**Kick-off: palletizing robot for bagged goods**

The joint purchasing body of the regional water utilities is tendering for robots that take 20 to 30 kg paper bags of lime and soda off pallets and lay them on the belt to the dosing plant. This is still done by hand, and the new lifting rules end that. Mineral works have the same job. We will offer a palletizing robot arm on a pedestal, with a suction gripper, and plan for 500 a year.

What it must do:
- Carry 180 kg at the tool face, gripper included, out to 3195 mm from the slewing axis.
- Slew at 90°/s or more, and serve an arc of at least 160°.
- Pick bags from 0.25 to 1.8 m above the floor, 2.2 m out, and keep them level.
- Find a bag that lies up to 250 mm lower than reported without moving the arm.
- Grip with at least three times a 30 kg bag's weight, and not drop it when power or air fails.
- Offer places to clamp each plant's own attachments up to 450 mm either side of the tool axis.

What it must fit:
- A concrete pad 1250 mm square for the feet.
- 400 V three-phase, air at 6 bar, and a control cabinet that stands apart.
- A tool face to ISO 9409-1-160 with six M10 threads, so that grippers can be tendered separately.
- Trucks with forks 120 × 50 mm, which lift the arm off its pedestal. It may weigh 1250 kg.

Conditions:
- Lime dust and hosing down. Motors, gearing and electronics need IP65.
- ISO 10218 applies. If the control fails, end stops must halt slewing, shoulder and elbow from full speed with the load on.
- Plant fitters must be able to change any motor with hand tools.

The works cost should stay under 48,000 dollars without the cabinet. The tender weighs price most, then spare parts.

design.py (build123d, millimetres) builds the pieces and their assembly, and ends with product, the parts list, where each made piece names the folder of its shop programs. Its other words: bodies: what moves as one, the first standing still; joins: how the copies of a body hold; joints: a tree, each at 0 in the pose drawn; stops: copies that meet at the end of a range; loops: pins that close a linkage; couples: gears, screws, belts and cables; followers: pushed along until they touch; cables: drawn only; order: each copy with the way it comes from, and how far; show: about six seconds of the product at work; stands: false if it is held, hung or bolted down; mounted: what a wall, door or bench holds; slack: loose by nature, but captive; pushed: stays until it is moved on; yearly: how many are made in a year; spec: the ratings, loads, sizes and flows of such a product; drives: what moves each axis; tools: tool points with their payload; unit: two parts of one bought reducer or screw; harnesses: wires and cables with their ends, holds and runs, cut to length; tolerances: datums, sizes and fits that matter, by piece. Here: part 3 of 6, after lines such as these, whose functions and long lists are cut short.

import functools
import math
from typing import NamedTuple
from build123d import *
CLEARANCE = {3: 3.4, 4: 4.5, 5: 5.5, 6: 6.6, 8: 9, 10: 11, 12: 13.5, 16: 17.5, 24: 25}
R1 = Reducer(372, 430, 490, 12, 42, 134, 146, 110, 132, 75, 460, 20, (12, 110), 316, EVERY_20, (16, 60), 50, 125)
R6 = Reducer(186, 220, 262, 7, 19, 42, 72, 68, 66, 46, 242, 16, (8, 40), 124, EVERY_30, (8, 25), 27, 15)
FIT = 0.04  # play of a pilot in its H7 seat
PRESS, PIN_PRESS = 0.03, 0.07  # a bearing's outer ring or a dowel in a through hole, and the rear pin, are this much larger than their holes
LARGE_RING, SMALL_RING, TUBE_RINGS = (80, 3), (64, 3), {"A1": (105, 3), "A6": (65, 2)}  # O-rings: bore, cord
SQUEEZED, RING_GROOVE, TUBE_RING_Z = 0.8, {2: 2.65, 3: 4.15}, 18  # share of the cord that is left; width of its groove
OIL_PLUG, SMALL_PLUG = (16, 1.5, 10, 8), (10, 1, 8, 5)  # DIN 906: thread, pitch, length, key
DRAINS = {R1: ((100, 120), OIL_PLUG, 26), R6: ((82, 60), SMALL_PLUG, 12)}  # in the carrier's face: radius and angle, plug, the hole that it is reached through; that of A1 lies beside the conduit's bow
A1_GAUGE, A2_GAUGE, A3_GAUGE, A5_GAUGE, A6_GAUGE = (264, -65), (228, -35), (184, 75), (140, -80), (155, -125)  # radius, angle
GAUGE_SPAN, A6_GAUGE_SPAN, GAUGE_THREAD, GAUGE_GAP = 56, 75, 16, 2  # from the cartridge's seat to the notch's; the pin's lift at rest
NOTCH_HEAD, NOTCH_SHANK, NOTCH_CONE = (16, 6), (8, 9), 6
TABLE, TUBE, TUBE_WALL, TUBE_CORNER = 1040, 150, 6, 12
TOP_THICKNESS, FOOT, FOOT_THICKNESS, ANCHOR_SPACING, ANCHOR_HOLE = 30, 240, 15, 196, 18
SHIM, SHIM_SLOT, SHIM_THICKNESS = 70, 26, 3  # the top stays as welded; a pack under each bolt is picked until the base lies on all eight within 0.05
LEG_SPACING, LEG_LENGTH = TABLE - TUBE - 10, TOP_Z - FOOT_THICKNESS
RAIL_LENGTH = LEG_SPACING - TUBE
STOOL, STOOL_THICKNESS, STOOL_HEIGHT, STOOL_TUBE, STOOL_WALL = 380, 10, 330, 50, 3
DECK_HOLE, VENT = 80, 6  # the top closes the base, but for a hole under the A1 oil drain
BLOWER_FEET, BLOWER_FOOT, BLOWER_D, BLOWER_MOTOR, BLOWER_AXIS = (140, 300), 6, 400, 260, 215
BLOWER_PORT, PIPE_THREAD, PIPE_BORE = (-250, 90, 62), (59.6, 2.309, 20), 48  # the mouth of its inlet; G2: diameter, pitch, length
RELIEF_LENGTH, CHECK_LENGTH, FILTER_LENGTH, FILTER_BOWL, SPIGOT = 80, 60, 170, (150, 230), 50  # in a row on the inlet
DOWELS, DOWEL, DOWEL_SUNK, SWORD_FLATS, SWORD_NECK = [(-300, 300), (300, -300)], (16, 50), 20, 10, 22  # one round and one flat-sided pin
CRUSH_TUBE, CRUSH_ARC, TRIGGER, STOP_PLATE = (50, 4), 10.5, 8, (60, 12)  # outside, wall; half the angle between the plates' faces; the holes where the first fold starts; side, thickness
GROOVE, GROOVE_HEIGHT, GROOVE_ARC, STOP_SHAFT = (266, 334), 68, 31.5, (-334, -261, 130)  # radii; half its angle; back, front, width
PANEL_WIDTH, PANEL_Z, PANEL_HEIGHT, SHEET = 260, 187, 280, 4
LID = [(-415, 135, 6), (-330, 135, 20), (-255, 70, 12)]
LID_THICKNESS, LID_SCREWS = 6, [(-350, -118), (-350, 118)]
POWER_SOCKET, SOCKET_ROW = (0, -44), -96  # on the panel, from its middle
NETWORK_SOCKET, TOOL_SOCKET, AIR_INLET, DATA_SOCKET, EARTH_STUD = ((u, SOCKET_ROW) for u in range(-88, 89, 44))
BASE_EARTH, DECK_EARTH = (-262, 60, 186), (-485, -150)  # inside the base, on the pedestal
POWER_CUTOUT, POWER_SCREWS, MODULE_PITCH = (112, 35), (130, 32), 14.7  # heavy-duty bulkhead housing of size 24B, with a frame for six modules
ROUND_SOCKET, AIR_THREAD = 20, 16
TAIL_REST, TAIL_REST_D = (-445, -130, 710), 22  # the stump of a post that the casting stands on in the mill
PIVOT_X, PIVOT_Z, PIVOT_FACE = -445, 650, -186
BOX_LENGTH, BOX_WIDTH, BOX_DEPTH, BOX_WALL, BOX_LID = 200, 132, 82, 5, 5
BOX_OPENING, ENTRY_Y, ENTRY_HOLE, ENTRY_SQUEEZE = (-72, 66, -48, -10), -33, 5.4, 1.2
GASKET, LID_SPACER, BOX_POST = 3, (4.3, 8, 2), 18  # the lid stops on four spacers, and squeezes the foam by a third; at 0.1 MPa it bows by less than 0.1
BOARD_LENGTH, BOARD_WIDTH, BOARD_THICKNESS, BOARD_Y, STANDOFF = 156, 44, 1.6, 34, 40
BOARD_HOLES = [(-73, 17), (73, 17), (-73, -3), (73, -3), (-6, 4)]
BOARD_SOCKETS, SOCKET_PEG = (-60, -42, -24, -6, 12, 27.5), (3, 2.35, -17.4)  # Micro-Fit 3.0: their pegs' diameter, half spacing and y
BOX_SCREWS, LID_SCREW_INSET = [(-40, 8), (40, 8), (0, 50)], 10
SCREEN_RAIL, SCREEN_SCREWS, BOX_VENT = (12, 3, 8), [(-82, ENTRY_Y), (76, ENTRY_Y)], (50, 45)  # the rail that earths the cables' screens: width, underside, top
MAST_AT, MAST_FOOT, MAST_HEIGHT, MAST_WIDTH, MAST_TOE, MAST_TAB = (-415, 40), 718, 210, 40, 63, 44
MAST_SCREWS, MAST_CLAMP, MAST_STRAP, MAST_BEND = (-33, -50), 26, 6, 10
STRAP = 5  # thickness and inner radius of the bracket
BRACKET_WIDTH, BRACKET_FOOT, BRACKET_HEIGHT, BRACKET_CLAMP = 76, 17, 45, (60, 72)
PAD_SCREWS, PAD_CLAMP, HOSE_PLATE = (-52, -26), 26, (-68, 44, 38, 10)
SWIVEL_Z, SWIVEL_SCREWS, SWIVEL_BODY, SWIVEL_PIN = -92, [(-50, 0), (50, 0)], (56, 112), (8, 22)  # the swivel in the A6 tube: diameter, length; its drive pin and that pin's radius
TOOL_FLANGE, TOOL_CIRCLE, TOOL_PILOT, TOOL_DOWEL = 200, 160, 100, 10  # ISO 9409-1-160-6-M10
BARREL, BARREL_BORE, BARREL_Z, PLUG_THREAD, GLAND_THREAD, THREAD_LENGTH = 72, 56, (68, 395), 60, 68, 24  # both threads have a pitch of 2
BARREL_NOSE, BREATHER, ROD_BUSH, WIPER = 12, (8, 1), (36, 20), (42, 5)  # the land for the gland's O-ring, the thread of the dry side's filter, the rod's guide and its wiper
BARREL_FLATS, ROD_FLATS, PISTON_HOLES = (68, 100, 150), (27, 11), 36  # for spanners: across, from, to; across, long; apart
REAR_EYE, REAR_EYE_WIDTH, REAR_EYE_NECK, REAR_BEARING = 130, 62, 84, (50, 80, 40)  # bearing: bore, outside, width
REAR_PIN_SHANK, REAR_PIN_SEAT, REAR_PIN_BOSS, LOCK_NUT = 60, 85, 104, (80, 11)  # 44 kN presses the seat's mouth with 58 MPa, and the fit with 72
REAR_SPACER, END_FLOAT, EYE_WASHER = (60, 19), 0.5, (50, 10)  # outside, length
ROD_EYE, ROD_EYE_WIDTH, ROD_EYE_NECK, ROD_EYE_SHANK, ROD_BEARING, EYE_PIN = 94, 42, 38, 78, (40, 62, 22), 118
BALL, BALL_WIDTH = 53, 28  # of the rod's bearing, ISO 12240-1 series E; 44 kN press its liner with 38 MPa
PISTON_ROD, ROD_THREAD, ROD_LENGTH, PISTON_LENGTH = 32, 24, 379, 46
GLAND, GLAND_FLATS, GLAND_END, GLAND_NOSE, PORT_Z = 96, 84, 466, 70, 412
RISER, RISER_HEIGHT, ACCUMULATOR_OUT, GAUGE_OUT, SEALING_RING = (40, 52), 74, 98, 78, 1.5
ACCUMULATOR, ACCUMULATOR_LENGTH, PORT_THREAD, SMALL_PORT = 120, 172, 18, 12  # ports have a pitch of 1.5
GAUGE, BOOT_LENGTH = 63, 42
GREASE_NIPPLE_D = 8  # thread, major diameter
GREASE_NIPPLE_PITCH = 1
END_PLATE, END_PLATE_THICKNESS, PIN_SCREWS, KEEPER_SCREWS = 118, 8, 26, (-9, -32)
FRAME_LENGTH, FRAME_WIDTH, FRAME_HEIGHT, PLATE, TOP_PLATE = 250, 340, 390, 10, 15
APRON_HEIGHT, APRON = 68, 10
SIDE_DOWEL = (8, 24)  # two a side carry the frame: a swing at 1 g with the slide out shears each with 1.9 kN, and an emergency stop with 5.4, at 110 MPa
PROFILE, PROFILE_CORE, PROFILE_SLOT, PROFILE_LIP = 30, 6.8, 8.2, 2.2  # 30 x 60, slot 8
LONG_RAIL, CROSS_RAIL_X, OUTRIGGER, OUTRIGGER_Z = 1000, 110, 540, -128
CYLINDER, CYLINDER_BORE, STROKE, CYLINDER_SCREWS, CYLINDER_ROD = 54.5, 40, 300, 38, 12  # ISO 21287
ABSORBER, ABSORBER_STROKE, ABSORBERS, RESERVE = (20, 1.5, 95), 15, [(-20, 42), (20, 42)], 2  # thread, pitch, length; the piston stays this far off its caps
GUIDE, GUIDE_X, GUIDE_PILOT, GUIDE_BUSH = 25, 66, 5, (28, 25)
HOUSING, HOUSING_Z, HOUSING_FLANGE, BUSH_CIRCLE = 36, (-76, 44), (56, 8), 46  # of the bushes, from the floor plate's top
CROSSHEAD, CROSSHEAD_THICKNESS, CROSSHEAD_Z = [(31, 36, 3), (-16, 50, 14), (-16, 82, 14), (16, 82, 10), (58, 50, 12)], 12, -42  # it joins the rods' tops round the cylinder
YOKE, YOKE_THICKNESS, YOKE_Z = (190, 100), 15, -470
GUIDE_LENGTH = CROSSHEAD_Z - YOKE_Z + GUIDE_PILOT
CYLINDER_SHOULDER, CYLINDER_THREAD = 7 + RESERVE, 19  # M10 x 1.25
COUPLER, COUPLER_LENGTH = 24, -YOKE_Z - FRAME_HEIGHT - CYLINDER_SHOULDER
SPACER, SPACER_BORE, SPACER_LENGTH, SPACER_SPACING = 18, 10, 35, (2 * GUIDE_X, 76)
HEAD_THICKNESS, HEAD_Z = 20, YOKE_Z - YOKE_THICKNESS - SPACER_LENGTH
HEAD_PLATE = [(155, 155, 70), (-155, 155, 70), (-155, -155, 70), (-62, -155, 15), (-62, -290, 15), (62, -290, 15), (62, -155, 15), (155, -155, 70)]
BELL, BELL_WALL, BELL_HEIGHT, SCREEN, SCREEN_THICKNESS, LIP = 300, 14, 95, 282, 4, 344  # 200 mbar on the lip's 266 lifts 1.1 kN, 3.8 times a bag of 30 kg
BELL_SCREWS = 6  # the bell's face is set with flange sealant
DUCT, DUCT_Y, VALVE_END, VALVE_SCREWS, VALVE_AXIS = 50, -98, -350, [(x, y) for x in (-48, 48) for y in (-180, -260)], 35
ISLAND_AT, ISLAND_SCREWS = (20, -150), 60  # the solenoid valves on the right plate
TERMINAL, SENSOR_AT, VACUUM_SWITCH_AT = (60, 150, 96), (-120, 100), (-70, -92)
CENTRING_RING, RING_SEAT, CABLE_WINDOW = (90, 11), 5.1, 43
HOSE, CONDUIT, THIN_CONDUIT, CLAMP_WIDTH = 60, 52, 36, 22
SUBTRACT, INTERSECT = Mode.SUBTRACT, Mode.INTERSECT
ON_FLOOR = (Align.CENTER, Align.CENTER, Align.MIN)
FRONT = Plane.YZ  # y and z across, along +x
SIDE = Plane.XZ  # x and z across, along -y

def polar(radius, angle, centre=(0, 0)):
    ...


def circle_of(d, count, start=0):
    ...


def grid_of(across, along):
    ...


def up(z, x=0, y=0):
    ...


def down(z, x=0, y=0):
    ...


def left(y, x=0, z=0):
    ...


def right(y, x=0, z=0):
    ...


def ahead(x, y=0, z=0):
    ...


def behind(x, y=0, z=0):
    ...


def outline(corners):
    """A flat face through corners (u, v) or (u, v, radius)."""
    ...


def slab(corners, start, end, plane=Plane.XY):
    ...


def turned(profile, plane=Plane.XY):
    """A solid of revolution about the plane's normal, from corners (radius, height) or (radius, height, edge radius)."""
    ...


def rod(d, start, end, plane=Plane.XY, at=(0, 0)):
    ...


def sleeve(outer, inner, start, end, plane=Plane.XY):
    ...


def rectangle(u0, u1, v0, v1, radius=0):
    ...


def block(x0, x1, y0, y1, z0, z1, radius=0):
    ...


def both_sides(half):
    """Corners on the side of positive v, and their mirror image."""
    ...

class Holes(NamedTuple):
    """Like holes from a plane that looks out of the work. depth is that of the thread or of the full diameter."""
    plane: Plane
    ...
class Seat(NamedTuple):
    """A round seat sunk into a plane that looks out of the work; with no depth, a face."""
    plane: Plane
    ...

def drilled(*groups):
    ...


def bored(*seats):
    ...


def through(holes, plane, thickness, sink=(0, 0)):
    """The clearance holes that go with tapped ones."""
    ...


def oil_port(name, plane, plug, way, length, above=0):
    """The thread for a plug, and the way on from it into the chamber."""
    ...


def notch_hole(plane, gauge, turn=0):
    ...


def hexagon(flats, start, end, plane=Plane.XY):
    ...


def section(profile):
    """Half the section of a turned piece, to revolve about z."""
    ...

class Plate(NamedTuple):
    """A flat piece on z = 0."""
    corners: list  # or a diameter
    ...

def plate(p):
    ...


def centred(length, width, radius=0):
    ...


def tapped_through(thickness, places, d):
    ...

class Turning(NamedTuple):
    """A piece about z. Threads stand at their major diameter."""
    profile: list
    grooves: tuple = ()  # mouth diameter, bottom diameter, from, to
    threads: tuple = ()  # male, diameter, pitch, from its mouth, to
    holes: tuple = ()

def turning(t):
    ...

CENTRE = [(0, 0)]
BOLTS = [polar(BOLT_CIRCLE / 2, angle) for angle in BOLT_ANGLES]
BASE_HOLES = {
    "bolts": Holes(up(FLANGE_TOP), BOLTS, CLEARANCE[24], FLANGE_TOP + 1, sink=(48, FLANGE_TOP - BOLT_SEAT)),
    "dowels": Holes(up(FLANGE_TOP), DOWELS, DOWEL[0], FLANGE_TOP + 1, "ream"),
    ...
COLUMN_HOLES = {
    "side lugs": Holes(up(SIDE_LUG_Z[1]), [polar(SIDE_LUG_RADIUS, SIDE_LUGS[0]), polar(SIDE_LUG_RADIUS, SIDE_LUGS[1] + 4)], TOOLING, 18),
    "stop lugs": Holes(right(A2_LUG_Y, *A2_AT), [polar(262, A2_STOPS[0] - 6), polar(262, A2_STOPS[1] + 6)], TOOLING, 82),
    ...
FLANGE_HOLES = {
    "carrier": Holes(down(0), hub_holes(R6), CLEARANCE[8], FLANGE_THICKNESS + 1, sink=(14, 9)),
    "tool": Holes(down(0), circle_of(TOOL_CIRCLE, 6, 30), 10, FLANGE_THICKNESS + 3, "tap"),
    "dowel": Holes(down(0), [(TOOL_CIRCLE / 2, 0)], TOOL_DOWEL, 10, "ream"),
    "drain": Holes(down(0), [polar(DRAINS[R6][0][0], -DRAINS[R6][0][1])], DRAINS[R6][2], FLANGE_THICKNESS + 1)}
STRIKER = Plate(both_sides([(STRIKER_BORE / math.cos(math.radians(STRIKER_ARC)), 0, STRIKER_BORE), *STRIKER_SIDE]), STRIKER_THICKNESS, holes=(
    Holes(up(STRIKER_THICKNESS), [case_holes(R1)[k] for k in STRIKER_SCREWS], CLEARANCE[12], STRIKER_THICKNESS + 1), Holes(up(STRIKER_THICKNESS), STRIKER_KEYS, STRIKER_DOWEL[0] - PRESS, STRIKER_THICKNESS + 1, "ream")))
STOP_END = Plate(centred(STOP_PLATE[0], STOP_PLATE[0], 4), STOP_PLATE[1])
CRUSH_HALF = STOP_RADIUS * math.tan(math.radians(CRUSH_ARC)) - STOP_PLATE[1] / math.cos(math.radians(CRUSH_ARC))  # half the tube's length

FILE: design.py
TRIGGER_HOLES = [Holes(face(side * CRUSH_TUBE[0] / 2), CENTRE, TRIGGER, CRUSH_TUBE[1] + 2) for face, side in ((left, 1), (right, -1))]
DRAG_TRAVEL = GROOVE_ARC - CRUSH_ARC
NOTCH = Turning([(0, -NOTCH_SHANK[1]), (NOTCH_SHANK[0] / 2 - 0.5, -NOTCH_SHANK[1]), ((NOTCH_SHANK[0] + FIT) / 2, 1 - NOTCH_SHANK[1]), ((NOTCH_SHANK[0] + FIT) / 2, 0), (NOTCH_HEAD[0] / 2, 0), (NOTCH_HEAD[0] / 2, NOTCH_HEAD[1] - 2),
                 (NOTCH_HEAD[0] / 2 - 2, NOTCH_HEAD[1]), (NOTCH_CONE / 2, NOTCH_HEAD[1]), (0, NOTCH_HEAD[1] - NOTCH_CONE / 2)])


def make_striker():
    return plate(STRIKER)


def make_crush_tube():
    """Its x points away from A1, and its mitres lean toward it."""
    d, wall = CRUSH_TUBE
    slope = d * math.tan(math.radians(CRUSH_ARC))
    with BuildPart() as tube:
        add(sleeve(d, d - 2 * wall, -d, d))
        add(slab(both_sides([(d, CRUSH_HALF + slope), (-d, CRUSH_HALF - slope)]), -d, d, SIDE), mode=INTERSECT)
        add(drilled(*TRIGGER_HOLES), mode=SUBTRACT)
    return tube.part


def make_stop_plate():
    return plate(STOP_END)


def make_notch_block():
    """Its notch is a cone, so that it needs no clocking."""
    return turning(NOTCH)

def make_gauge_cartridge(span):
    """Its sprung pin is drawn at rest, in one with it"""
    tip = NOTCH_HEAD[1] + GAUGE_GAP - span
    with BuildPart() as cartridge:
        revolve(section([(0, tip), (1.5, tip + 1.5), (1.5, tip + 4), (4, tip + 4), (4, -GAUGE_THREAD), (5, -GAUGE_THREAD), (5, 0), (6, 0), (6, 24, 2), (0, 24)]), Axis.Z)
        add(hexagon(14, 0, 7))
    return cartridge.part


# ---------------------------------------------------------------- pedestal
TOP_HOLES = {
    "bolts": tapped_through(TOP_THICKNESS, BOLTS, 24),
    "dowels": Holes(up(TOP_THICKNESS), DOWELS, DOWEL[0], TOP_THICKNESS + 1, "ream"),
    "earth": Holes(up(TOP_THICKNESS), [DECK_EARTH], 8, 14, "tap")}
TOP = Plate(centred(TABLE, TABLE, 15), TOP_THICKNESS, [(DECK_HOLE, [polar(*DRAINS[R1][0])])], holes=tuple(TOP_HOLES.values()))
FOOT_PLATE = Plate(centred(FOOT, FOOT, 10), FOOT_THICKNESS, [(ANCHOR_HOLE, grid_of(ANCHOR_SPACING, ANCHOR_SPACING))])
BLOWER_TAPS = tapped_through(STOOL_THICKNESS, grid_of(*BLOWER_FEET), 10)
STOOL_TOP = Plate(centred(STOOL, STOOL, 10), STOOL_THICKNESS, holes=(BLOWER_TAPS,))
LEG, RAIL, STOOL_LEG = (TUBE, TUBE_WALL, TUBE_CORNER, LEG_LENGTH), (TUBE, TUBE_WALL, TUBE_CORNER, RAIL_LENGTH), (STOOL_TUBE, STOOL_WALL, 2 * STOOL_WALL, STOOL_HEIGHT)


def vent(size, wall, corner, length):
    return Holes(ahead(size / 2, 0, length / 4), CENTRE, VENT, wall + 1)


def square_tube(size, wall, corner, length):
    with BuildPart() as tube:
        with BuildSketch():
            RectangleRounded(size, size, corner)
            RectangleRounded(size - 2 * wall, size - 2 * wall, corner - wall, mode=SUBTRACT)
        extrude(amount=length)
        add(drilled(vent(size, wall, corner, length)), mode=SUBTRACT)
    return tube.part


def make_pedestal_top():
    return plate(TOP)


def make_base_shim():
    """Its slot opens toward -x; the leaves are drawn as one"""
    with BuildPart() as shim:
        with BuildSketch():
            RectangleRounded(SHIM, SHIM, 4)
            with Locations((-SHIM / 2, 0)):
                SlotCenterToCenter(SHIM, SHIM_SLOT, mode=SUBTRACT)
        extrude(amount=SHIM_THICKNESS)
    return shim.part


def make_pedestal_foot():
    return plate(FOOT_PLATE)


def make_pedestal_leg():
    return square_tube(*LEG)


def make_pedestal_rail():
    return square_tube(*RAIL)


def make_stool_top():
    return plate(STOOL_TOP)


def make_stool_leg():
    return square_tube(*STOOL_LEG)


def make_blower():
    """A side-channel blower, with the motor's fan toward +x."""
    axis, r, m = ahead(0, 0, BLOWER_AXIS), BLOWER_D / 2, BLOWER_MOTOR / 2
    with BuildPart() as blower:
        add(turned([(0, -190), (r - 90, -190), (r - 60, -215, 30), (r, -200, 45), (r, -100, 45), (r - 70, -85), (m - 16, -85), (m - 16, 130), (m, 130), (m, 220, 30), (0, 220)], axis))
        add([slab(rectangle(m - 18, m, -2, 2), -70, 125, axis.rotated((angle, 0, 0))) for angle in range(0, 360, 15)])
        add([sleeve(2 * radius + 12, 2 * radius, 214, 221, axis) for radius in range(20, 100, 20)], mode=SUBTRACT)
        add([block(-100, 100, -BLOWER_FEET[1] / 2 - 16, BLOWER_FEET[1] / 2 + 16, 0, BLOWER_FOOT, 10), block(-90, 90, -50, 50, 0, BLOWER_AXIS - m + 24), block(-30, 80, -55, 55, BLOWER_AXIS, BLOWER_AXIS + m + 50, 8)])
        for y in (-BLOWER_PORT[1], BLOWER_PORT[1]):
            port = behind(BLOWER_PORT[0], y, BLOWER_PORT[2])
            add(rod(92, -290, 0, port))
            add([rod(PIPE_THREAD[0], -PIPE_THREAD[2] - 4, 0, port), rod(PIPE_BORE, -100, 0, port)], mode=SUBTRACT)
        add([rod(CLEARANCE[10], 0, BLOWER_FOOT, at=at) for at in BLOWER_TAPS.at], mode=SUBTRACT)
    return blower.part


def pipe_unit(length, *bulges, socket=True):
    """A unit in the suction line, along z from its G2 stud; +y is up."""
    d, _, deep = PIPE_THREAD
    with BuildPart() as unit:
        add([rod(d, -deep, 0), hexagon(70, 0, 14), rod(70, 14, length), *bulges])
        add([rod(PIPE_BORE, -deep, length + SPIGOT), *[rod(d, length - deep - 4, length)] * socket], mode=SUBTRACT)
    return unit.part


def make_relief_valve():
    """It lets air in through its strainer at 200 mbar, which sets the grip and cools the blower when the line is shut."""
    return pipe_unit(RELIEF_LENGTH, turned([(0, 0), (22, 0), (22, 56), (33, 62), (33, 124, 6), (8, 124), (8, 136), (0, 136)], left(0, 0, RELIEF_LENGTH / 2 - 4)))


def make_check_valve():
    """It keeps the vacuum in hose and bell if the blower trips."""
    return pipe_unit(CHECK_LENGTH, rod(82, 16, CHECK_LENGTH - 6))


def make_filter():
    """Its bowl comes off downward, with the cartridge."""
    r, height = FILTER_BOWL[0] / 2, FILTER_BOWL[1]
    bowl = turned([(0, -height), (r - 6, -height, 20), (r - 2, -52), (r + 4, -52), (r + 4, -40), (r, -40), (r, 45, 20), (0, 45)], left(0, 0, FILTER_LENGTH / 2 + 6))
    return pipe_unit(FILTER_LENGTH, bowl, rod(HOSE - 6, FILTER_LENGTH, FILTER_LENGTH + SPIGOT), socket=False)


# ---------------------------------------------------------------- junction box, resolver box and brackets
POWER_TAPS = tapped_through(SHEET, [(POWER_SOCKET[0] + x, POWER_SOCKET[1] + y) for x, y in grid_of(*POWER_SCREWS)], 4)
PANEL = Plate(centred(PANEL_WIDTH, PANEL_HEIGHT, 6), SHEET, [(CLEARANCE[6], BASE_HOLES["panel"].at), (ROUND_SOCKET + 0.4, [DATA_SOCKET, TOOL_SOCKET, NETWORK_SOCKET]), (AIR_THREAD + 0.4, [AIR_INLET]), (CLEARANCE[8], [EARTH_STUD])],
              [[(POWER_SOCKET[0] + x, POWER_SOCKET[1] + y, r) for x, y, r in centred(*POWER_CUTOUT, 3)]], (POWER_TAPS,))
TOWER_LID = Plate(both_sides(LID), LID_THICKNESS, [(CLEARANCE[8], LID_SCREWS)])
BOX_CORNERS = grid_of(BOX_LENGTH - 2 * LID_SCREW_INSET, BOX_WIDTH - 2 * LID_SCREW_INSET)
BOX_COVER = Plate(centred(BOX_LENGTH, BOX_WIDTH, 8), BOX_LID, [(CLEARANCE[4], BOX_CORNERS)])
GASKET_CORNER = [(BOX_LENGTH / 2 - BOX_WALL, BOX_WIDTH / 2 - BOX_POST, 1), (BOX_LENGTH / 2 - BOX_POST, BOX_WIDTH / 2 - BOX_POST, 6), (BOX_LENGTH / 2 - BOX_POST, BOX_WIDTH / 2 - BOX_WALL, 1)]
BOX_GASKET = BOX_COVER._replace(thickness=GASKET, cut=[(LID_SPACER[1] + 0.4, BOX_CORNERS)], windows=[both_sides([*GASKET_CORNER, *((-x, y, radius) for x, y, radius in GASKET_CORNER[::-1])])])
BOX_HOLES = {
    "back": Holes(down(0), [(x, -y) for x, y in BOX_SCREWS], CLEARANCE[6], BOX_WALL + 2),
    "board": Holes(down(0), [(x, -y - BOARD_Y) for x, y in BOARD_HOLES], 3, BOX_WALL + 2, "tap"),
    "screens": Holes(down(0), [(x, -y) for x, y in SCREEN_SCREWS], 4, BOX_WALL + 2, "tap"),
    "vent": Holes(right(-BOX_WIDTH / 2 + 0.5, *BOX_VENT), CENTRE, 12, BOX_WALL + 4, "tap", pitch=1.5),
    "lid": Holes(up(BOX_DEPTH), BOX_CORNERS, 4, 11, "tap")}
BOARD = Plate(centred(BOARD_LENGTH, BOARD_WIDTH), BOARD_THICKNESS,
              [(3.2, BOARD_HOLES), (SOCKET_PEG[0], [(x + side * SOCKET_PEG[1], SOCKET_PEG[2]) for x in BOARD_SOCKETS for side in ((-1, 1) if x != BOARD_SOCKETS[-1] else (0,))])])
STAND_OFF = Plate(rectangle(*HOSE_PLATE[:2], -HOSE_PLATE[2] / 2, HOSE_PLATE[2] / 2, 4), HOSE_PLATE[3],
                  holes=(Holes(up(HOSE_PLATE[3]), [(x, 0) for x in PAD_SCREWS], CLEARANCE[8], HOSE_PLATE[3] + 1), tapped_through(HOSE_PLATE[3], [(PAD_CLAMP, 0)], 10)))


def make_connector_panel():
    return plate(PANEL)


def make_junction_lid():
    return plate(TOWER_LID)


def box_skin(stock=0):
    with BuildPart() as skin:
        extrude(up(BOX_DEPTH + stock) * outline(centred(BOX_LENGTH, BOX_WIDTH, 8)), BOX_DEPTH + stock, dir=(0, 0, -1), taper=1)
    return skin.part


def box_room(stock=0):
    with BuildPart() as room:
        with BuildSketch(down(BOX_DEPTH + stock)):
            Rectangle(BOX_LENGTH - 2 * BOX_WALL, BOX_WIDTH - 2 * BOX_WALL)
            with Locations(*grid_of(BOX_LENGTH, BOX_WIDTH)):
                RectangleRounded(2 * BOX_POST, 2 * BOX_POST, 6, mode=SUBTRACT)  # posts for the lid's screws
        extrude(amount=BOX_DEPTH + stock - BOX_WALL, taper=1)
        extrude(up(BOX_WALL) * outline(rectangle(*BOX_OPENING, 12)), BOX_WALL, dir=(0, 0, -1), taper=2)
    return room.part


def make_resolver_box():
    with BuildPart() as box:
        add(box_skin(2))
        add(box_room(2), mode=SUBTRACT)
        split(bisect_by=up(BOX_DEPTH), keep=Keep.BOTTOM)
        add(drilled(*BOX_HOLES.values()), mode=SUBTRACT)
    return box.part


def make_resolver_box_lid():
    return plate(BOX_COVER)


def make_lid_gasket():
    return plate(BOX_GASKET)


def make_entry_seal():
    """It plugs the box's opening from inside, and is slit to each hole; the slits are left out"""
    x0, x1, y0, y1 = BOX_OPENING
    with BuildPart() as seal:
        add([slab(rectangle(x0 - grow, x1 + grow, y0 - grow, y1 + grow, 12 + grow), low, high) for grow, low, high in ((ENTRY_SQUEEZE, 0, BOX_WALL), (3, BOX_WALL, BOX_WALL + 2))])
        add([rod(ENTRY_HOLE, 0, BOX_WALL + 2, at=(x, ENTRY_Y)) for x in BOARD_SOCKETS], mode=SUBTRACT)
    return seal.part


def make_screen_rail():
    """It stands over the entry seal; each cable is bared to its screen there and snaps into a clip."""
    (width, low, high), (first, _), (last, _) = SCREEN_RAIL, *SCREEN_SCREWS
    with BuildPart() as rail:
        add(slab([(first - 6, 0), (first + 6, 0), (first + 6, low), (last - 6, low), (last - 6, 0), (last + 6, 0), (last + 6, high), (first - 6, high)], -ENTRY_Y - width / 2, -ENTRY_Y + width / 2, SIDE))
        add([*(rod(ENTRY_HOLE, 0, high, at=(x, ENTRY_Y)) for x in BOARD_SOCKETS), *(block(x - 2.3, x + 2.3, ENTRY_Y, ENTRY_Y + width, 0, high) for x in BOARD_SOCKETS)], mode=SUBTRACT)
        add([rod(CLEARANCE[4], 0, high, at=at) for at in SCREEN_SCREWS], mode=SUBTRACT)
    return rail.part


def make_resolver_board():
    return plate(BOARD)


def make_hose_plate():
    return plate(STAND_OFF)


def make_mast():
    """Its toe lies on z = 0 toward -x, its tab carries the hose clamp."""
    t, r, top = MAST_STRAP, MAST_BEND, MAST_HEIGHT
    with BuildPart() as mast:
        with BuildSketch(SIDE):
            add(outline([(-MAST_TOE, 0), (0, 0, r + t), (0, top - t, r), (MAST_TAB, top - t), (MAST_TAB, top), (-t, top, r + t), (-t, t, r), (-MAST_TOE, t)]))
        extrude(amount=MAST_WIDTH / 2, both=True)
        add([*(rod(CLEARANCE[8], 0, t, at=(x, 0)) for x in MAST_SCREWS), rod(CLEARANCE[10], top - t, top, at=(MAST_CLAMP, 0))], mode=SUBTRACT)
    return mast.part


BRACKET_SHELF = [(BRACKET_WIDTH / 2, 2 * STRAP), (BRACKET_WIDTH / 2, 30), (BRACKET_CLAMP[0] + 18, BRACKET_CLAMP[1] - 14, 10), (BRACKET_CLAMP[0] + 18, BRACKET_CLAMP[1] + 18, 10), (BRACKET_CLAMP[0] - 24, BRACKET_CLAMP[1] + 18, 10),
                 (-BRACKET_WIDTH / 2, 24), (-BRACKET_WIDTH / 2, 2 * STRAP)]


def make_conduit_bracket():
    """Its back lies on z = 0, and its shelf stands out from it at the top (+y)."""
    t, top = STRAP, BRACKET_HEIGHT
    with BuildPart() as bracket:
        with BuildSketch(FRONT):
            add(outline([(-BRACKET_FOOT, 0), (top, 0, 2 * t), (top, 2 * t), (top - t, 2 * t), (top - t, t, t), (-BRACKET_FOOT, t)]))
        extrude(amount=BRACKET_WIDTH / 2, both=True)
        add(slab(BRACKET_SHELF, -top, t - top, SIDE))
        add([*(rod(CLEARANCE[8], 0, t, at=at) for at in COLUMN_HOLES["bracket"].at), rod(CLEARANCE[10], -top, t - top, SIDE, BRACKET_CLAMP)], mode=SUBTRACT)
    return bracket.part


# ---------------------------------------------------------------- counterbalancer
def ball_end(d, neck):
    """Corners from the axis round a ball about the origin, up to where it meets its neck."""
    meet = math.degrees(math.acos(neck / d))
    half = (meet + 90) / 4
    return [(0, -d / 2), *((*polar(d / 2 / math.cos(math.radians(half)), -90 + k * half), d / 2) for k in (1, 3)), polar(d / 2, meet)]


def eye_seat(width, bearing):
    return Seat(right(-width / 2), bearing[1] - PRESS, (width + bearing[2]) / 2, lead_in=0.5), Seat(right(-width / 2), bearing[1] - 6, width + 1)


PLUG_END = BARREL_Z[0] + THREAD_LENGTH - 4
PLUG_START = ball_end(REAR_EYE, REAR_EYE_NECK)[-1][1]
# The eye is screwed in until its bore stands square to the risers, and the lock nut holds it there
REAR_EYE_BLANK = Turning([*ball_end(REAR_EYE, REAR_EYE_NECK), (PLUG_THREAD / 2, PLUG_START), (PLUG_THREAD / 2, PLUG_END - 1.5), (PLUG_THREAD / 2 - 1.5, PLUG_END), (0, PLUG_END)],
                         [(PLUG_THREAD, PLUG_THREAD - 3, PLUG_START, PLUG_START + 4.15)], [(True, PLUG_THREAD, 2, PLUG_END, PLUG_START + 4.15)],
                         (Holes(down(-REAR_EYE / 2), CENTRE, GREASE_NIPPLE_D, 8, "tap", pitch=GREASE_NIPPLE_PITCH), Holes(down(-REAR_EYE / 2), CENTRE, 3, (REAR_EYE - REAR_BEARING[1]) / 2 + 1)))  # for grease
REAR_EYE_SEATS = eye_seat(REAR_EYE_WIDTH, REAR_BEARING)
ROD_EYE_BLANK = Turning([*ball_end(ROD_EYE, ROD_EYE_NECK), (ROD_EYE_NECK / 2, ROD_EYE_SHANK - 1), (ROD_EYE_NECK / 2 - 1, ROD_EYE_SHANK), (0, ROD_EYE_SHANK)], holes=(Holes(up(ROD_EYE_SHANK), CENTRE, ROD_THREAD, 30, "tap", pitch=2),))
ROD_EYE_SEATS = eye_seat(ROD_EYE_WIDTH, ROD_BEARING)
THREAD_END, NOSE_RING_Z, NOSE_R = BARREL_Z[1] - BARREL_NOSE, BARREL_Z[1] - BARREL_NOSE / 2, SMALL_RING[0] / 2 + (1 - SQUEEZED) * SMALL_RING[1] + FIT
GLAND_START = THREAD_END - THREAD_LENGTH
BARREL_TUBE = Turning([(PLUG_THREAD / 2, BARREL_Z[0]), (BARREL / 2, BARREL_Z[0]), (BARREL / 2, GLAND_START - 2), (GLAND_THREAD / 2, GLAND_START - 2), (GLAND_THREAD / 2, THREAD_END - 2.4),
                       (NOSE_R - FIT, THREAD_END - 1), (NOSE_R - FIT, BARREL_Z[1] - 2), (NOSE_R - 0.8, BARREL_Z[1]), (BARREL_BORE / 2 + 1, BARREL_Z[1]), (BARREL_BORE / 2, BARREL_Z[1] - 3), (BARREL_BORE / 2, PLUG_END + 6), (PLUG_THREAD / 2, PLUG_END + 6)],
                      [(GLAND_THREAD, GLAND_THREAD - 3, GLAND_START - 2, GLAND_START + 2.15), (PLUG_THREAD, PLUG_THREAD + 0.5, PLUG_END + 1.85, PLUG_END + 6)],
                      [(True, GLAND_THREAD, 2, THREAD_END - 1, GLAND_START + 2.15), (False, PLUG_THREAD, 2, BARREL_Z[0], PLUG_END + 1.85)], (Holes(behind(-BARREL / 2, 0, PLUG_END + 4), CENTRE, BREATHER[0], 10, "tap", pitch=BREATHER[1]),))
ROD_SEAL, ROD_SEAL_Z, PISTON_SEAL, PISTON_SEAL_Z = (PISTON_ROD, 42, 7), GLAND_END - WIPER[1] - 16, (46, BARREL_BORE, 7), 14
BUSH_Z, ROD_BORE = PORT_Z + 11, PISTON_ROD + 0.3
GLAND_HOLES = {
    "lower": Holes(ahead(GLAND_FLATS / 2, 0, PORT_Z), CENTRE, PORT_THREAD, 24, "tap", pitch=1.5),
    "upper": Holes(behind(-GLAND_FLATS / 2, 0, PORT_Z), CENTRE, PORT_THREAD, 24, "tap", pitch=1.5),
    "filling": Holes(right(-GLAND_FLATS / 2, 0, PORT_Z), CENTRE, SMALL_PORT, 24, "tap", pitch=1.5)}
GLAND_BLANK = Turning([(GLAND_THREAD / 2, GLAND_START), (GLAND / 2 - 3, GLAND_START), (GLAND / 2, GLAND_START + 3), (GLAND / 2, GLAND_END - 14), (GLAND / 2 - 2, GLAND_END - 12), (GLAND_NOSE / 2, GLAND_END - 12), (GLAND_NOSE / 2, GLAND_END - 1),
                       (GLAND_NOSE / 2 - 1, GLAND_END), (WIPER[0] / 2 + 0.5, GLAND_END), (WIPER[0] / 2, GLAND_END - 0.5), (WIPER[0] / 2, GLAND_END - WIPER[1]), (ROD_BORE / 2, GLAND_END - WIPER[1]),
                       (ROD_BORE / 2, BUSH_Z + ROD_BUSH[1]), (ROD_BUSH[0] / 2, BUSH_Z + ROD_BUSH[1]), (ROD_BUSH[0] / 2, BUSH_Z + 0.5),
                       (ROD_BUSH[0] / 2 + 0.5, BUSH_Z), (22, BUSH_Z), (22, BARREL_Z[1]), (NOSE_R, BARREL_Z[1]), (NOSE_R, THREAD_END), (GLAND_THREAD / 2, THREAD_END)],
                      [(GLAND_THREAD, GLAND_THREAD + 0.5, THREAD_END - 4.15, THREAD_END), (ROD_BORE, ROD_SEAL[1], ROD_SEAL_Z, ROD_SEAL_Z + ROD_SEAL[2] + 1),
                       (2 * NOSE_R, 2 * (NOSE_R - FIT + SQUEEZED * SMALL_RING[1]), NOSE_RING_Z - RING_GROOVE[3] / 2, NOSE_RING_Z + RING_GROOVE[3] / 2)],
                      [(False, GLAND_THREAD, 2, GLAND_START, THREAD_END - 4.15)], tuple(GLAND_HOLES.values()))
STUB = 27
ROD = Turning([(0, -STUB), (ROD_THREAD / 2 - 1.5, -STUB), (ROD_THREAD / 2, 1.5 - STUB), (ROD_THREAD / 2, 0), ((PISTON_ROD - FIT) / 2, 0), ((PISTON_ROD - FIT) / 2, ROD_LENGTH - 3), (PISTON_ROD / 2 - 1, ROD_LENGTH), (ROD_THREAD / 2, ROD_LENGTH),
               (ROD_THREAD / 2, ROD_LENGTH + STUB - 1.5), (ROD_THREAD / 2 - 1.5, ROD_LENGTH + STUB), (0, ROD_LENGTH + STUB)],
              [(ROD_THREAD, ROD_THREAD - 3, -4.15, 0), (ROD_THREAD, ROD_THREAD - 3, ROD_LENGTH, ROD_LENGTH + 4.15)], [(True, ROD_THREAD, 2, -STUB, -4.15), (True, ROD_THREAD, 2, ROD_LENGTH + STUB, ROD_LENGTH + 4.15)])
PISTON_R = BARREL_BORE / 2 - FIT
PISTON = Turning([(0, 0), (PISTON_R - 1, 0), (PISTON_R, 1), (PISTON_R, PISTON_LENGTH - 1), (PISTON_R - 1, PISTON_LENGTH), (0, PISTON_LENGTH)], [(2 * PISTON_R, PISTON_SEAL[0], PISTON_SEAL_Z, PISTON_SEAL_Z + PISTON_SEAL[2] + 1)],
                 holes=(Holes(up(PISTON_LENGTH), CENTRE, ROD_THREAD, STUB + 3, "tap", pitch=2), Holes(down(0), circle_of(PISTON_HOLES, 2), 6, 7)))  # blind, so that no oil passes the seal by
RISER_FOOT = GLAND_FLATS / 2 + SEALING_RING
RISER_HOLES = {  # z leads away from the gland, and +y toward the accumulator
    "screw": Holes(up(RISER_HEIGHT), CENTRE, PORT_THREAD + 0.5, RISER_HEIGHT + 1),
    "accumulator": Holes(left(RISER[1] / 2, 0, ACCUMULATOR_OUT - RISER_FOOT), CENTRE, PORT_THREAD, 16, "tap", pitch=1.5),
    "gauge": Holes(behind(-RISER[0] / 2, 0, GAUGE_OUT - RISER_FOOT), CENTRE, SMALL_PORT, 16, "tap", pitch=1.5)}


REAR_PIN_SHOULDER = REAR_PIN_SEAT + REAR_SPACER[1]
REAR_PIN_LENGTH, LOCK_Z = REAR_PIN_SHOULDER + REAR_BEARING[2] + REAR_SPACER[1] + END_FLOAT, REAR_PIN_SEAT + PIVOT_FACE - TAIL_REST[1]
SHANK_R, JOURNAL_R, EYE_PIN_R = (REAR_PIN_SHANK + PIN_PRESS) / 2, (REAR_BEARING[0] - FIT / 2) / 2, (ROD_BEARING[0] - FIT / 2) / 2
# A screw from the column's top stands in the rear pin's groove, so that it cannot walk out
REAR_PIN = Turning([(0, 0), (SHANK_R - 1, 0), (SHANK_R, 3), (SHANK_R, REAR_PIN_SHOULDER), (JOURNAL_R, REAR_PIN_SHOULDER), (JOURNAL_R, REAR_PIN_LENGTH - 2), (JOURNAL_R - 1, REAR_PIN_LENGTH), (0, REAR_PIN_LENGTH)],
                   [(2 * SHANK_R, REAR_PIN_SHANK - 12, LOCK_Z - 5.5, LOCK_Z + 5.5)], holes=(Holes(up(REAR_PIN_LENGTH), circle_of(PIN_SCREWS, 2, 90), 10, 18, "tap"),))
FRONT_PIN = Turning([(0, 0), (EYE_PIN_R - 1, 0), (EYE_PIN_R, 3), (EYE_PIN_R, EYE_PIN - 0.5), (EYE_PIN_R - 0.5, EYE_PIN), (0, EYE_PIN)], holes=(Holes(up(EYE_PIN), [(0, KEEPER_SCREWS[0])], 8, 18, "tap"),))
EYE_WASHER_BORE = ROD_BEARING[0] + 1
SPACER_RING = Turning([(REAR_BEARING[0] / 2 + 0.1, 0), (REAR_SPACER[0] / 2, 0), (REAR_SPACER[0] / 2, REAR_SPACER[1]), (REAR_BEARING[0] / 2 + 0.1, REAR_SPACER[1])])
PIN_COVER = Plate(END_PLATE, END_PLATE_THICKNESS, [(CLEARANCE[10], REAR_PIN.holes[0].at)])
KEEPER = Plate(rectangle(-14, 14, KEEPER_SCREWS[1] - 11, KEEPER_SCREWS[0] + 11, 10), 4, [(CLEARANCE[8], [(0, y) for y in KEEPER_SCREWS])])


def eye(blank, width, seats, flat_to):
    with BuildPart() as piece:
        add(turning(blank))
        add([block(-100, 100, y, y + 50, -100, flat_to) for y in (width / 2, -width / 2 - 50)], mode=SUBTRACT)
        add(bored(*seats), mode=SUBTRACT)
    return piece.part


def make_rear_eye():
    return eye(REAR_EYE_BLANK, REAR_EYE_WIDTH, REAR_EYE_SEATS, REAR_EYE / 2 - 1)


def make_rod_eye():
    return eye(ROD_EYE_BLANK, ROD_EYE_WIDTH, ROD_EYE_SEATS, ROD_EYE_SHANK + 1)


def with_flats(blank, across, start, end):
    with BuildPart() as piece:
        add(turning(blank))
        add([block(-across, across, side * across / 2, side * across, start, end) for side in (1, -1)], mode=SUBTRACT)
    return piece.part


def make_barrel():
    return with_flats(BARREL_TUBE, *BARREL_FLATS)


def make_gland():
    with BuildPart() as gland:
        add(turning(GLAND_BLANK))
        add(block(-GLAND_FLATS / 2, GLAND_FLATS / 2, -GLAND_FLATS / 2, GLAND, GLAND_START, GLAND_END), mode=INTERSECT)
    return gland.part


def make_piston_rod():
    return with_flats(ROD, ROD_FLATS[0], ROD_LENGTH - ROD_FLATS[1], ROD_LENGTH)


def make_piston():
    return turning(PISTON)


def make_riser():
    with BuildPart() as riser:
        Box(*RISER, RISER_HEIGHT, align=ON_FLOOR)
        add(drilled(*RISER_HOLES.values()), mode=SUBTRACT)
    return riser.part


def make_rear_pin():
    return turning(REAR_PIN)


def make_eye_pin():
    return turning(FRONT_PIN)


def make_rear_spacer():
    return turning(SPACER_RING)


def make_end_plate():
    return plate(PIN_COVER)


def make_eye_washer():
    return make_washer(EYE_WASHER_BORE, *EYE_WASHER)


def make_lock_nut():
    """DIN 981; it bears with its upper face."""
    outside, height = LOCK_NUT
    with BuildPart() as nut:
        revolve(section([(PLUG_THREAD / 2, -height), (outside / 2 - 3.5, -height), (outside / 2, 3 - height), (outside / 2, 0), (PLUG_THREAD / 2, 0)]), Axis.Z)
        add([block(outside / 2 - 3, outside, -3.5, 3.5, -height, 0).rotate(Axis.Z, turn) for turn in range(0, 360, 90)], mode=SUBTRACT)
    return nut.part


def make_wiper():
    a, b, height = PISTON_ROD / 2, WIPER[0] / 2 + 0.1, WIPER[1]
    with BuildPart() as wiper:
        revolve(section([(b - 1.5, 0), (b, 0), (b, height), (a + 2, height), (a + 0.5, height + 3), (a - 0.4, height + 3), (a + 1, height - 2), (b - 1.5, height - 2)]), Axis.Z)
    return wiper.part


def make_breather():
    with BuildPart() as breather:
        add([rod(BREATHER[0], -6, 0), hexagon(12, 0, 4), turned([(0, 4), (9, 4), (9, 20, 3), (0, 20)])])
        add([rod(4, -6, 12), rod(3, -10, 10, ahead(0, 0, 8))], mode=SUBTRACT)
    return breather.part


def make_keeper():
    return plate(KEEPER)


def make_outer_ring(bore, outside, width):
    """Of a roller bearing, about the origin."""
    race = (bore + outside) / 4
    with BuildPart() as outer:
        revolve(section([(race, -width / 2), (outside / 2, -width / 2), (outside / 2, width / 2), (race, width / 2), (race, width / 2 - 4), (race + 3, width / 2 - 4), (race + 3, 4 - width / 2), (race, 4 - width / 2)]), Axis.Z)
    return outer.part


def make_inner_ring(bore, outside, width):
    race, rollers = (bore + outside) / 4 - FIT / 2, width / 2 - 4.1
    with BuildPart() as inner:
        revolve(section([(bore / 2, -width / 2), (race, -width / 2), (race, -rollers), (race + 3, -rollers), (race + 3, rollers), (race, rollers), (race, width / 2), (bore / 2, width / 2)]), Axis.Z)
    return inner.part


def make_ball_seat():
    """The outer ring of the rod's spherical bearing, about the origin."""
    with BuildPart() as outer:
        Cylinder(ROD_BEARING[1] / 2, ROD_BEARING[2])
        Sphere(BALL / 2, mode=SUBTRACT)
    return outer.part


def make_ball_ring():
    with BuildPart() as inner:
        Sphere((BALL - FIT) / 2)
        add(sleeve(BALL + 2, ROD_BEARING[0], -BALL_WIDTH / 2, BALL_WIDTH / 2), mode=INTERSECT)
    return inner.part


def make_u_cup(bore, outside, width):
    """Its open side is toward -z."""
    a, b = bore / 2, outside / 2
    with BuildPart() as cup:
        revolve(section([(a - 0.5, 0), (a + 1.5, 0), ((a + b) / 2, width / 2), (b - 1.5, 0), (b + 0.5, 0), (b, width / 2), (b, width), (a, width), (a, width / 2)]), Axis.Z)
    return cup.part


def make_boot():
    """Its cuff rides on the rod, ahead of the wiper."""
    ribs, cuff = [(radius, 8 * k + 4 * (radius < 40)) for k in range(1, 5) for radius in (45, 37)], PISTON_ROD / 2 - 0.2
    with BuildPart() as boot:
        revolve(section([(GLAND_NOSE / 2 - 0.8, -12), (GLAND_NOSE / 2 + 4, -12), (GLAND_NOSE / 2 + 4, 3), *ribs, (PISTON_ROD / 2 + 6, BOOT_LENGTH), (cuff, BOOT_LENGTH), (cuff, BOOT_LENGTH - 3),
                         *((radius - 4, z) for radius, z in ribs[::-1]), (GLAND_NOSE / 2 - 0.8, 3)]), Axis.Z)
    return boot.part


def make_accumulator():
    r, length = ACCUMULATOR / 2, ACCUMULATOR_LENGTH
    with BuildPart() as accumulator:
        revolve(section([(4, -12), (PORT_THREAD / 2, -12), (PORT_THREAD / 2, 0), (14, 0), (14, 18), (r, 18, r - 15), (r, length - 18, r - 15), (14, length - 18), (14, length, 2), (0, length),
                         (0, length - 25), (r - 7, length - 25, r - 20), (r - 7, 25, r - 20), (4, 25)]), Axis.Z)
        add(hexagon(32, 0, 13) - rod(8, 0, 13))
    return accumulator.part


def make_hollow_screw():
    length = RISER_HEIGHT + 2 * SEALING_RING + 15
    with BuildPart() as screw:
        add(hexagon(24, 0, 10))
        revolve(section([(0, 0), (PORT_THREAD / 2, 0), (PORT_THREAD / 2, -8), (7, -10), (7, -54), (PORT_THREAD / 2, -56), (PORT_THREAD / 2, -length), (3.5, -length), (3.5, -10), (0, -10)]), Axis.Z)
        add(rod(5, -10, 10, ahead(0, 0, -21)), mode=SUBTRACT)
    return screw.part


def make_gauge():
    with BuildPart() as gauge:
        revolve(section([(0, -10), (SMALL_PORT / 2, -10), (SMALL_PORT / 2, 0), (7, 0), (7, 42), (GAUGE / 2, 42, 3), (GAUGE / 2, 72, 2), (GAUGE / 2 - 4, 72), (GAUGE / 2 - 4, 69), (0, 69)]), Axis.Z)
        add(hexagon(17, 0, 12))
    return gauge.part


def make_gauge_dial():
    with BuildPart() as dial:
        add([rod(GAUGE - 8, 69, 70.5), rod(2, 70.5, 71.6)])
        add([block(20, 26, -0.5, 0.5, 70.2, 71).rotate(Axis.Z, angle) for angle in range(-135, 136, 27)], mode=SUBTRACT)
    return dial.part


def make_gauge_needle():
    with BuildPart() as needle:
        add([slab([(-7, -1.2), (22, -0.4), (22, 0.4), (-7, 1.2)], 70.5, 71.3), rod(6, 70.5, 71.6)])
        add(rod(2, 70, 72), mode=SUBTRACT)
    return needle.part


def make_stud_fitting(d, flats, height, stud=10):
    """A hexagon on a threaded stud: the filling valve, the rupture disc, the box's vent."""
    with BuildPart() as fitting:
        add([rod(d, -stud, 0), hexagon(flats, 0, 8), rod(flats - 3, 8, height)])
    return fitting.part


def make_valve_cap():
    with BuildPart() as cap:
        revolve(section([(7, 22), (10, 22), (10, 40, 3), (0, 40), (0, 32), (7, 32)]), Axis.Z)
    return cap.part


# ---------------------------------------------------------------- gripper
INNER_WIDTH, INNER_LENGTH = FRAME_WIDTH - 2 * PLATE, FRAME_LENGTH - 2 * APRON

CROSS_RAIL, RAIL_Y, RAIL_Z = INNER_WIDTH - 2 * PROFILE, (INNER_WIDTH - PROFILE) / 2, PROFILE - FRAME_HEIGHT
CORES = [(0, -PROFILE / 2), (0, PROFILE / 2)]
SIDE_SCREWS, SIDE_DOWELS, APRON_SCREWS, CORNER_SCREWS = range(-100, 101, 50), (-75, 75), (-110, 0, 110), (-28, -56)
ADAPTER_HOLES = {
    "flange": through(FLANGE_HOLES["tool"], up(TOP_PLATE), TOP_PLATE),
    "dowel": Holes(up(TOP_PLATE), FLANGE_HOLES["dowel"].at, TOOL_DOWEL, TOP_PLATE + 1, "ream"),
    "drain": Holes(up(TOP_PLATE), [polar(*DRAINS[R6][0])], DRAINS[R6][2], TOP_PLATE + 1),
    "notch": notch_hole(up(TOP_PLATE), A6_GAUGE),
    **{f"side {k}": Holes(face(side * INNER_WIDTH / 2, 0, TOP_PLATE / 2), [(x, 0) for x in SIDE_SCREWS], 6, 18, "tap") for k, (face, side) in enumerate(((left, 1), (right, -1)))},
    **{f"dowels {k}": Holes(face(side * INNER_WIDTH / 2, 0, TOP_PLATE / 2), [(x, 0) for x in SIDE_DOWELS], SIDE_DOWEL[0], SIDE_DOWEL[1] - PLATE + 2, "ream", spare=0) for k, (face, side) in enumerate(((left, 1), (right, -1)))},
    **{f"apron {k}": Holes(face(side * INNER_LENGTH / 2, 0, TOP_PLATE / 2), [(y, 0) for y in APRON_SCREWS], 6, 13, "tap") for k, (face, side) in enumerate(((ahead, 1), (behind, -1)))}}
FORK_SIDE = [(CABLE_WINDOW, -CABLE_WINDOW, 38), (CABLE_WINDOW, CABLE_WINDOW, 26), (12, CABLE_WINDOW, 3), (12, SWIVEL_PIN[1] - 7, 2), (SWIVEL_PIN[0] / 2 + 0.2, SWIVEL_PIN[1] - 7, 2), (SWIVEL_PIN[0] / 2 + 0.2, SWIVEL_PIN[1] + 7, 3)]
ADAPTER = Plate(centred(INNER_LENGTH, INNER_WIDTH), TOP_PLATE, windows=[FORK_SIDE + [(-x, y, radius) for x, y, radius in FORK_SIDE[::-1]]], holes=tuple(ADAPTER_HOLES.values()),
                seats=(Seat(up(TOP_PLATE), TOOL_PILOT, RING_SEAT, 2 * SWIVEL_PIN[1] - 14, lead_in=0.5),))
RING = Turning([(CENTRING_RING[0] / 2, 0), (TOOL_PILOT / 2 - 0.5, 0), ((TOOL_PILOT - FIT) / 2, 0.5), ((TOOL_PILOT - FIT) / 2, CENTRING_RING[1] - 0.5), (TOOL_PILOT / 2 - 0.5, CENTRING_RING[1]), (CENTRING_RING[0] / 2, CENTRING_RING[1])])
RAIL_SCREWS = [(x, RAIL_Z + z) for x in (-CROSS_RAIL_X, CROSS_RAIL_X) for _, z in CORES]
OUTRIGGER_SCREWS = [(0, OUTRIGGER_Z + z) for _, z in CORES]
ISLAND_TAPS = tapped_through(PLATE, [(ISLAND_AT[0] + x, ISLAND_AT[1]) for x in (-ISLAND_SCREWS / 2, ISLAND_SCREWS / 2)], 5)
FRAME_CLAMP = tapped_through(PLATE, [(-70, -85)], 10)
SIDE_DOWEL_HOLES = Holes(up(PLATE), [(x, -TOP_PLATE / 2) for x in SIDE_DOWELS], SIDE_DOWEL[0], PLATE + 1, "ream")
CORNER_HOLES = Holes(up(PLATE), [(side * (FRAME_LENGTH - APRON) / 2, z) for side in (-1, 1) for z in CORNER_SCREWS], CLEARANCE[5], PLATE + 1)
SIDE_PLATE = Plate(rectangle(-FRAME_LENGTH / 2, FRAME_LENGTH / 2, -FRAME_HEIGHT, 0, 2), PLATE, holes=(
    Holes(up(PLATE), [(x, -TOP_PLATE / 2) for x in SIDE_SCREWS], CLEARANCE[6], PLATE + 1), Holes(up(PLATE), RAIL_SCREWS + OUTRIGGER_SCREWS, CLEARANCE[8], PLATE + 1), ISLAND_TAPS, FRAME_CLAMP, SIDE_DOWEL_HOLES, CORNER_HOLES))
APRON_PLATE = Plate(rectangle(-INNER_WIDTH / 2, INNER_WIDTH / 2, -APRON_HEIGHT, 0), APRON, holes=(
    Holes(up(APRON), [(y, -TOP_PLATE / 2) for y in APRON_SCREWS], CLEARANCE[6], APRON + 1),
    *(Holes(face(side * INNER_WIDTH / 2, z, APRON / 2), CENTRE, 5, 13, "tap") for face, side in ((ahead, 1), (behind, -1)) for z in CORNER_SCREWS)))
GUIDES = [(-GUIDE_X, 0), (GUIDE_X, 0)]
BUSH_SCREWS = [(x + u, v) for x, _ in GUIDES for u, v in circle_of(BUSH_CIRCLE, 4, 45)]
FLOOR_SCREWS, CYLINDER_HOLES = grid_of(2 * CROSS_RAIL_X, 180), grid_of(CYLINDER_SCREWS, CYLINDER_SCREWS)
ABSORBER_TAPS = Holes(up(TOP_PLATE), ABSORBERS, ABSORBER[0], TOP_PLATE + 3, "tap", pitch=ABSORBER[1])
FLOOR = Plate(centred(FRAME_LENGTH, CROSS_RAIL, 4), TOP_PLATE, [(HOUSING - 2, GUIDES), (COUPLER + 4, CENTRE)],
              holes=(Holes(up(TOP_PLATE), FLOOR_SCREWS + CYLINDER_HOLES, CLEARANCE[6], TOP_PLATE + 1), tapped_through(TOP_PLATE, BUSH_SCREWS, 5), ABSORBER_TAPS),
              seats=tuple(Seat(up(TOP_PLATE, *at), HOUSING, TOP_PLATE + 0.5, HOUSING - 2, lead_in=0.5) for at in GUIDES))
HOUSING_R, BUSH_R = (HOUSING - FIT) / 2, GUIDE_BUSH[0] / 2
BUSH_HOUSING = Turning([(BUSH_R + 0.5, HOUSING_Z[0]), (HOUSING_R - 1, HOUSING_Z[0]), (HOUSING_R, HOUSING_Z[0] + 1), (HOUSING_R, 0), (HOUSING_FLANGE[0] / 2, 0), (HOUSING_FLANGE[0] / 2, HOUSING_FLANGE[1]), (HOUSING_R, HOUSING_FLANGE[1]),
                        (HOUSING_R, HOUSING_Z[1] - 1), (HOUSING_R - 1, HOUSING_Z[1]), (BUSH_R + 0.5, HOUSING_Z[1]), (BUSH_R, HOUSING_Z[1] - 0.5), (BUSH_R, HOUSING_Z[1] - GUIDE_BUSH[1]), (BUSH_R - 1, HOUSING_Z[1] - GUIDE_BUSH[1]),
                        (BUSH_R - 1, HOUSING_Z[0] + GUIDE_BUSH[1]), (BUSH_R, HOUSING_Z[0] + GUIDE_BUSH[1]), (BUSH_R, HOUSING_Z[0] + 0.5)],
                       holes=(Holes(up(HOUSING_FLANGE[1]), circle_of(BUSH_CIRCLE, 4, 45), CLEARANCE[5], HOUSING_FLANGE[1] + 1),))
CROSSHEAD_PLATE = Plate([(y, x, radius) for x, y, radius in both_sides(CROSSHEAD)], CROSSHEAD_THICKNESS, [(CLEARANCE[10], GUIDES)])
SPACERS = grid_of(*SPACER_SPACING)
YOKE_PLATE = Plate(centred(*YOKE, 10), YOKE_THICKNESS, holes=(Holes(up(YOKE_THICKNESS), GUIDES, CLEARANCE[12], YOKE_THICKNESS + 1), Holes(up(YOKE_THICKNESS), CENTRE, CLEARANCE[10], YOKE_THICKNESS + 1), tapped_through(YOKE_THICKNESS, SPACERS, 8)),
                   seats=tuple(Seat(up(YOKE_THICKNESS, *at), GUIDE, GUIDE_PILOT, lead_in=0.5) for at in GUIDES))
BELL_TAPS = Holes(up(BELL_HEIGHT), circle_of(BELL - BELL_WALL, BELL_SCREWS), 6, 13, "tap")
SENSOR_SCREWS = [(SENSOR_AT[0], SENSOR_AT[1] + y) for y in (-12, 12)]
HEAD = Plate(HEAD_PLATE, HEAD_THICKNESS, [(DUCT, [(0, DUCT_Y)])], holes=(
    Holes(up(HEAD_THICKNESS), SPACERS, CLEARANCE[8], HEAD_THICKNESS + 1), through(BELL_TAPS, up(HEAD_THICKNESS), HEAD_THICKNESS), Holes(up(HEAD_THICKNESS), VALVE_SCREWS, 6, 12, "tap"),
    Holes(up(HEAD_THICKNESS), SENSOR_SCREWS, 4, 9, "tap"), *oil_port("vacuum switch", up(HEAD_THICKNESS, *VACUUM_SWITCH_AT), SMALL_PLUG, 4, HEAD_THICKNESS + 1).values()))
BELL_RING = Turning([(SCREEN / 2 + 0.2, 0), (BELL / 2, 0), (BELL / 2, BELL_HEIGHT), (BELL / 2 - BELL_WALL, BELL_HEIGHT), (BELL / 2 - BELL_WALL, SCREEN_THICKNESS), (SCREEN / 2 + 0.2, SCREEN_THICKNESS)], holes=(BELL_TAPS,))
SIEVE = Plate(SCREEN, SCREEN_THICKNESS, [(22, CENTRE + [at for k in (1, 2, 3) for at in circle_of(76 * k, 6 * k)])])
LIP_PROFILE = [(SCREEN / 2 - 8, 0), (SCREEN / 2 - 7, -10), (BELL / 2 + 4, -16), (LIP / 2, -16, 6), (LIP / 2 - 1, 0, 6), (BELL / 2 + 5, 2), (BELL / 2 + 4, 8), (BELL / 2, 8), (BELL / 2, 0)]
COUPLING = Turning([(0, 0), (COUPLER / 2 - 0.5, 0), (COUPLER / 2, 0.5), (COUPLER / 2, COUPLER_LENGTH - 0.5), (COUPLER / 2 - 0.5, COUPLER_LENGTH), (0, COUPLER_LENGTH)],
                   holes=(Holes(up(COUPLER_LENGTH), CENTRE, 10, CYLINDER_THREAD + 2, "tap", pitch=1.25), Holes(down(0), CENTRE, 10, 17, "tap")))
GUIDE_R = (GUIDE - FIT) / 2  # f7, for wrapped bushes to ISO 3547
GUIDE_ROD = Turning([(0, 0), (GUIDE_R - 0.5, 0), (GUIDE_R, 0.5), (GUIDE_R, GUIDE_LENGTH - 2), (GUIDE_R - 1, GUIDE_LENGTH), (0, GUIDE_LENGTH)],
                    holes=(Holes(down(0), CENTRE, 12, 23, "tap"), Holes(up(GUIDE_LENGTH), CENTRE, 10, 21, "tap")))
LONG_RAIL_HOLES = Holes(ahead(PROFILE / 2, 0, LONG_RAIL / 2), [(z - RAIL_Z, x) for x, z in RAIL_SCREWS], CLEARANCE[8], PROFILE + 1)
PROFILE_CAVITY = [(PROFILE / 2 + 1, PROFILE_SLOT / 2), (PROFILE / 2 - PROFILE_LIP, PROFILE_SLOT / 2), (PROFILE / 2 - PROFILE_LIP, 8.3), (PROFILE / 2 - 5, 8.3), (6, 4.3)]


def end_taps(length, ends):
    return [Holes(plane, CORES, 8, 24, "tap") for plane in (down(0), up(length))[:ends]]


def profile_section():
    with BuildSketch() as sketch:
        RectangleRounded(PROFILE, 2 * PROFILE, 2)
        for (_, y), turns in zip(CORES, ((0, 180, 270), (0, 90, 180))):
            add([Pos(0, y) * Rot(0, 0, turn) * outline(both_sides(PROFILE_CAVITY)) for turn in turns], mode=SUBTRACT)
        with Locations(*CORES):
            Circle(PROFILE_CORE / 2, mode=SUBTRACT)
        add(outline(both_sides([(12.8, 4.5), (7, 4.5), (3, 8.8), (-3, 8.8), (-7, 4.5), (-12.8, 4.5)])), mode=SUBTRACT)
    return sketch.sketch


def profile_rail(length, *holes):
    with BuildPart() as rail:
        extrude(profile_section(), length, dir=(0, 0, 1))
        add(drilled(*holes), mode=SUBTRACT)
    return rail.part


def make_long_rail():
    return profile_rail(LONG_RAIL, LONG_RAIL_HOLES)


def make_cross_rail():
    return profile_rail(CROSS_RAIL, *end_taps(CROSS_RAIL, 2))


def make_outrigger():
    return profile_rail(OUTRIGGER, *end_taps(OUTRIGGER, 1))


def make_adapter_plate():
    return plate(ADAPTER)


def make_centring_ring():
    return turning(RING)


def make_side_plate():
    return plate(SIDE_PLATE)


def make_apron():
    return plate(APRON_PLATE)


def make_floor_plate():
    return plate(FLOOR)


def make_yoke():
    return plate(YOKE_PLATE)


def make_head_plate():
    return plate(HEAD)


def make_bell():
    return turning(BELL_RING)


def make_screen():
    return plate(SIEVE)


def make_suction_lip():
    with BuildPart() as lip:
        revolve(section(LIP_PROFILE), Axis.Z)
    return lip.part


def make_coupler():
    return turning(COUPLING)


def make_guide_rod():
    return turning(GUIDE_ROD)
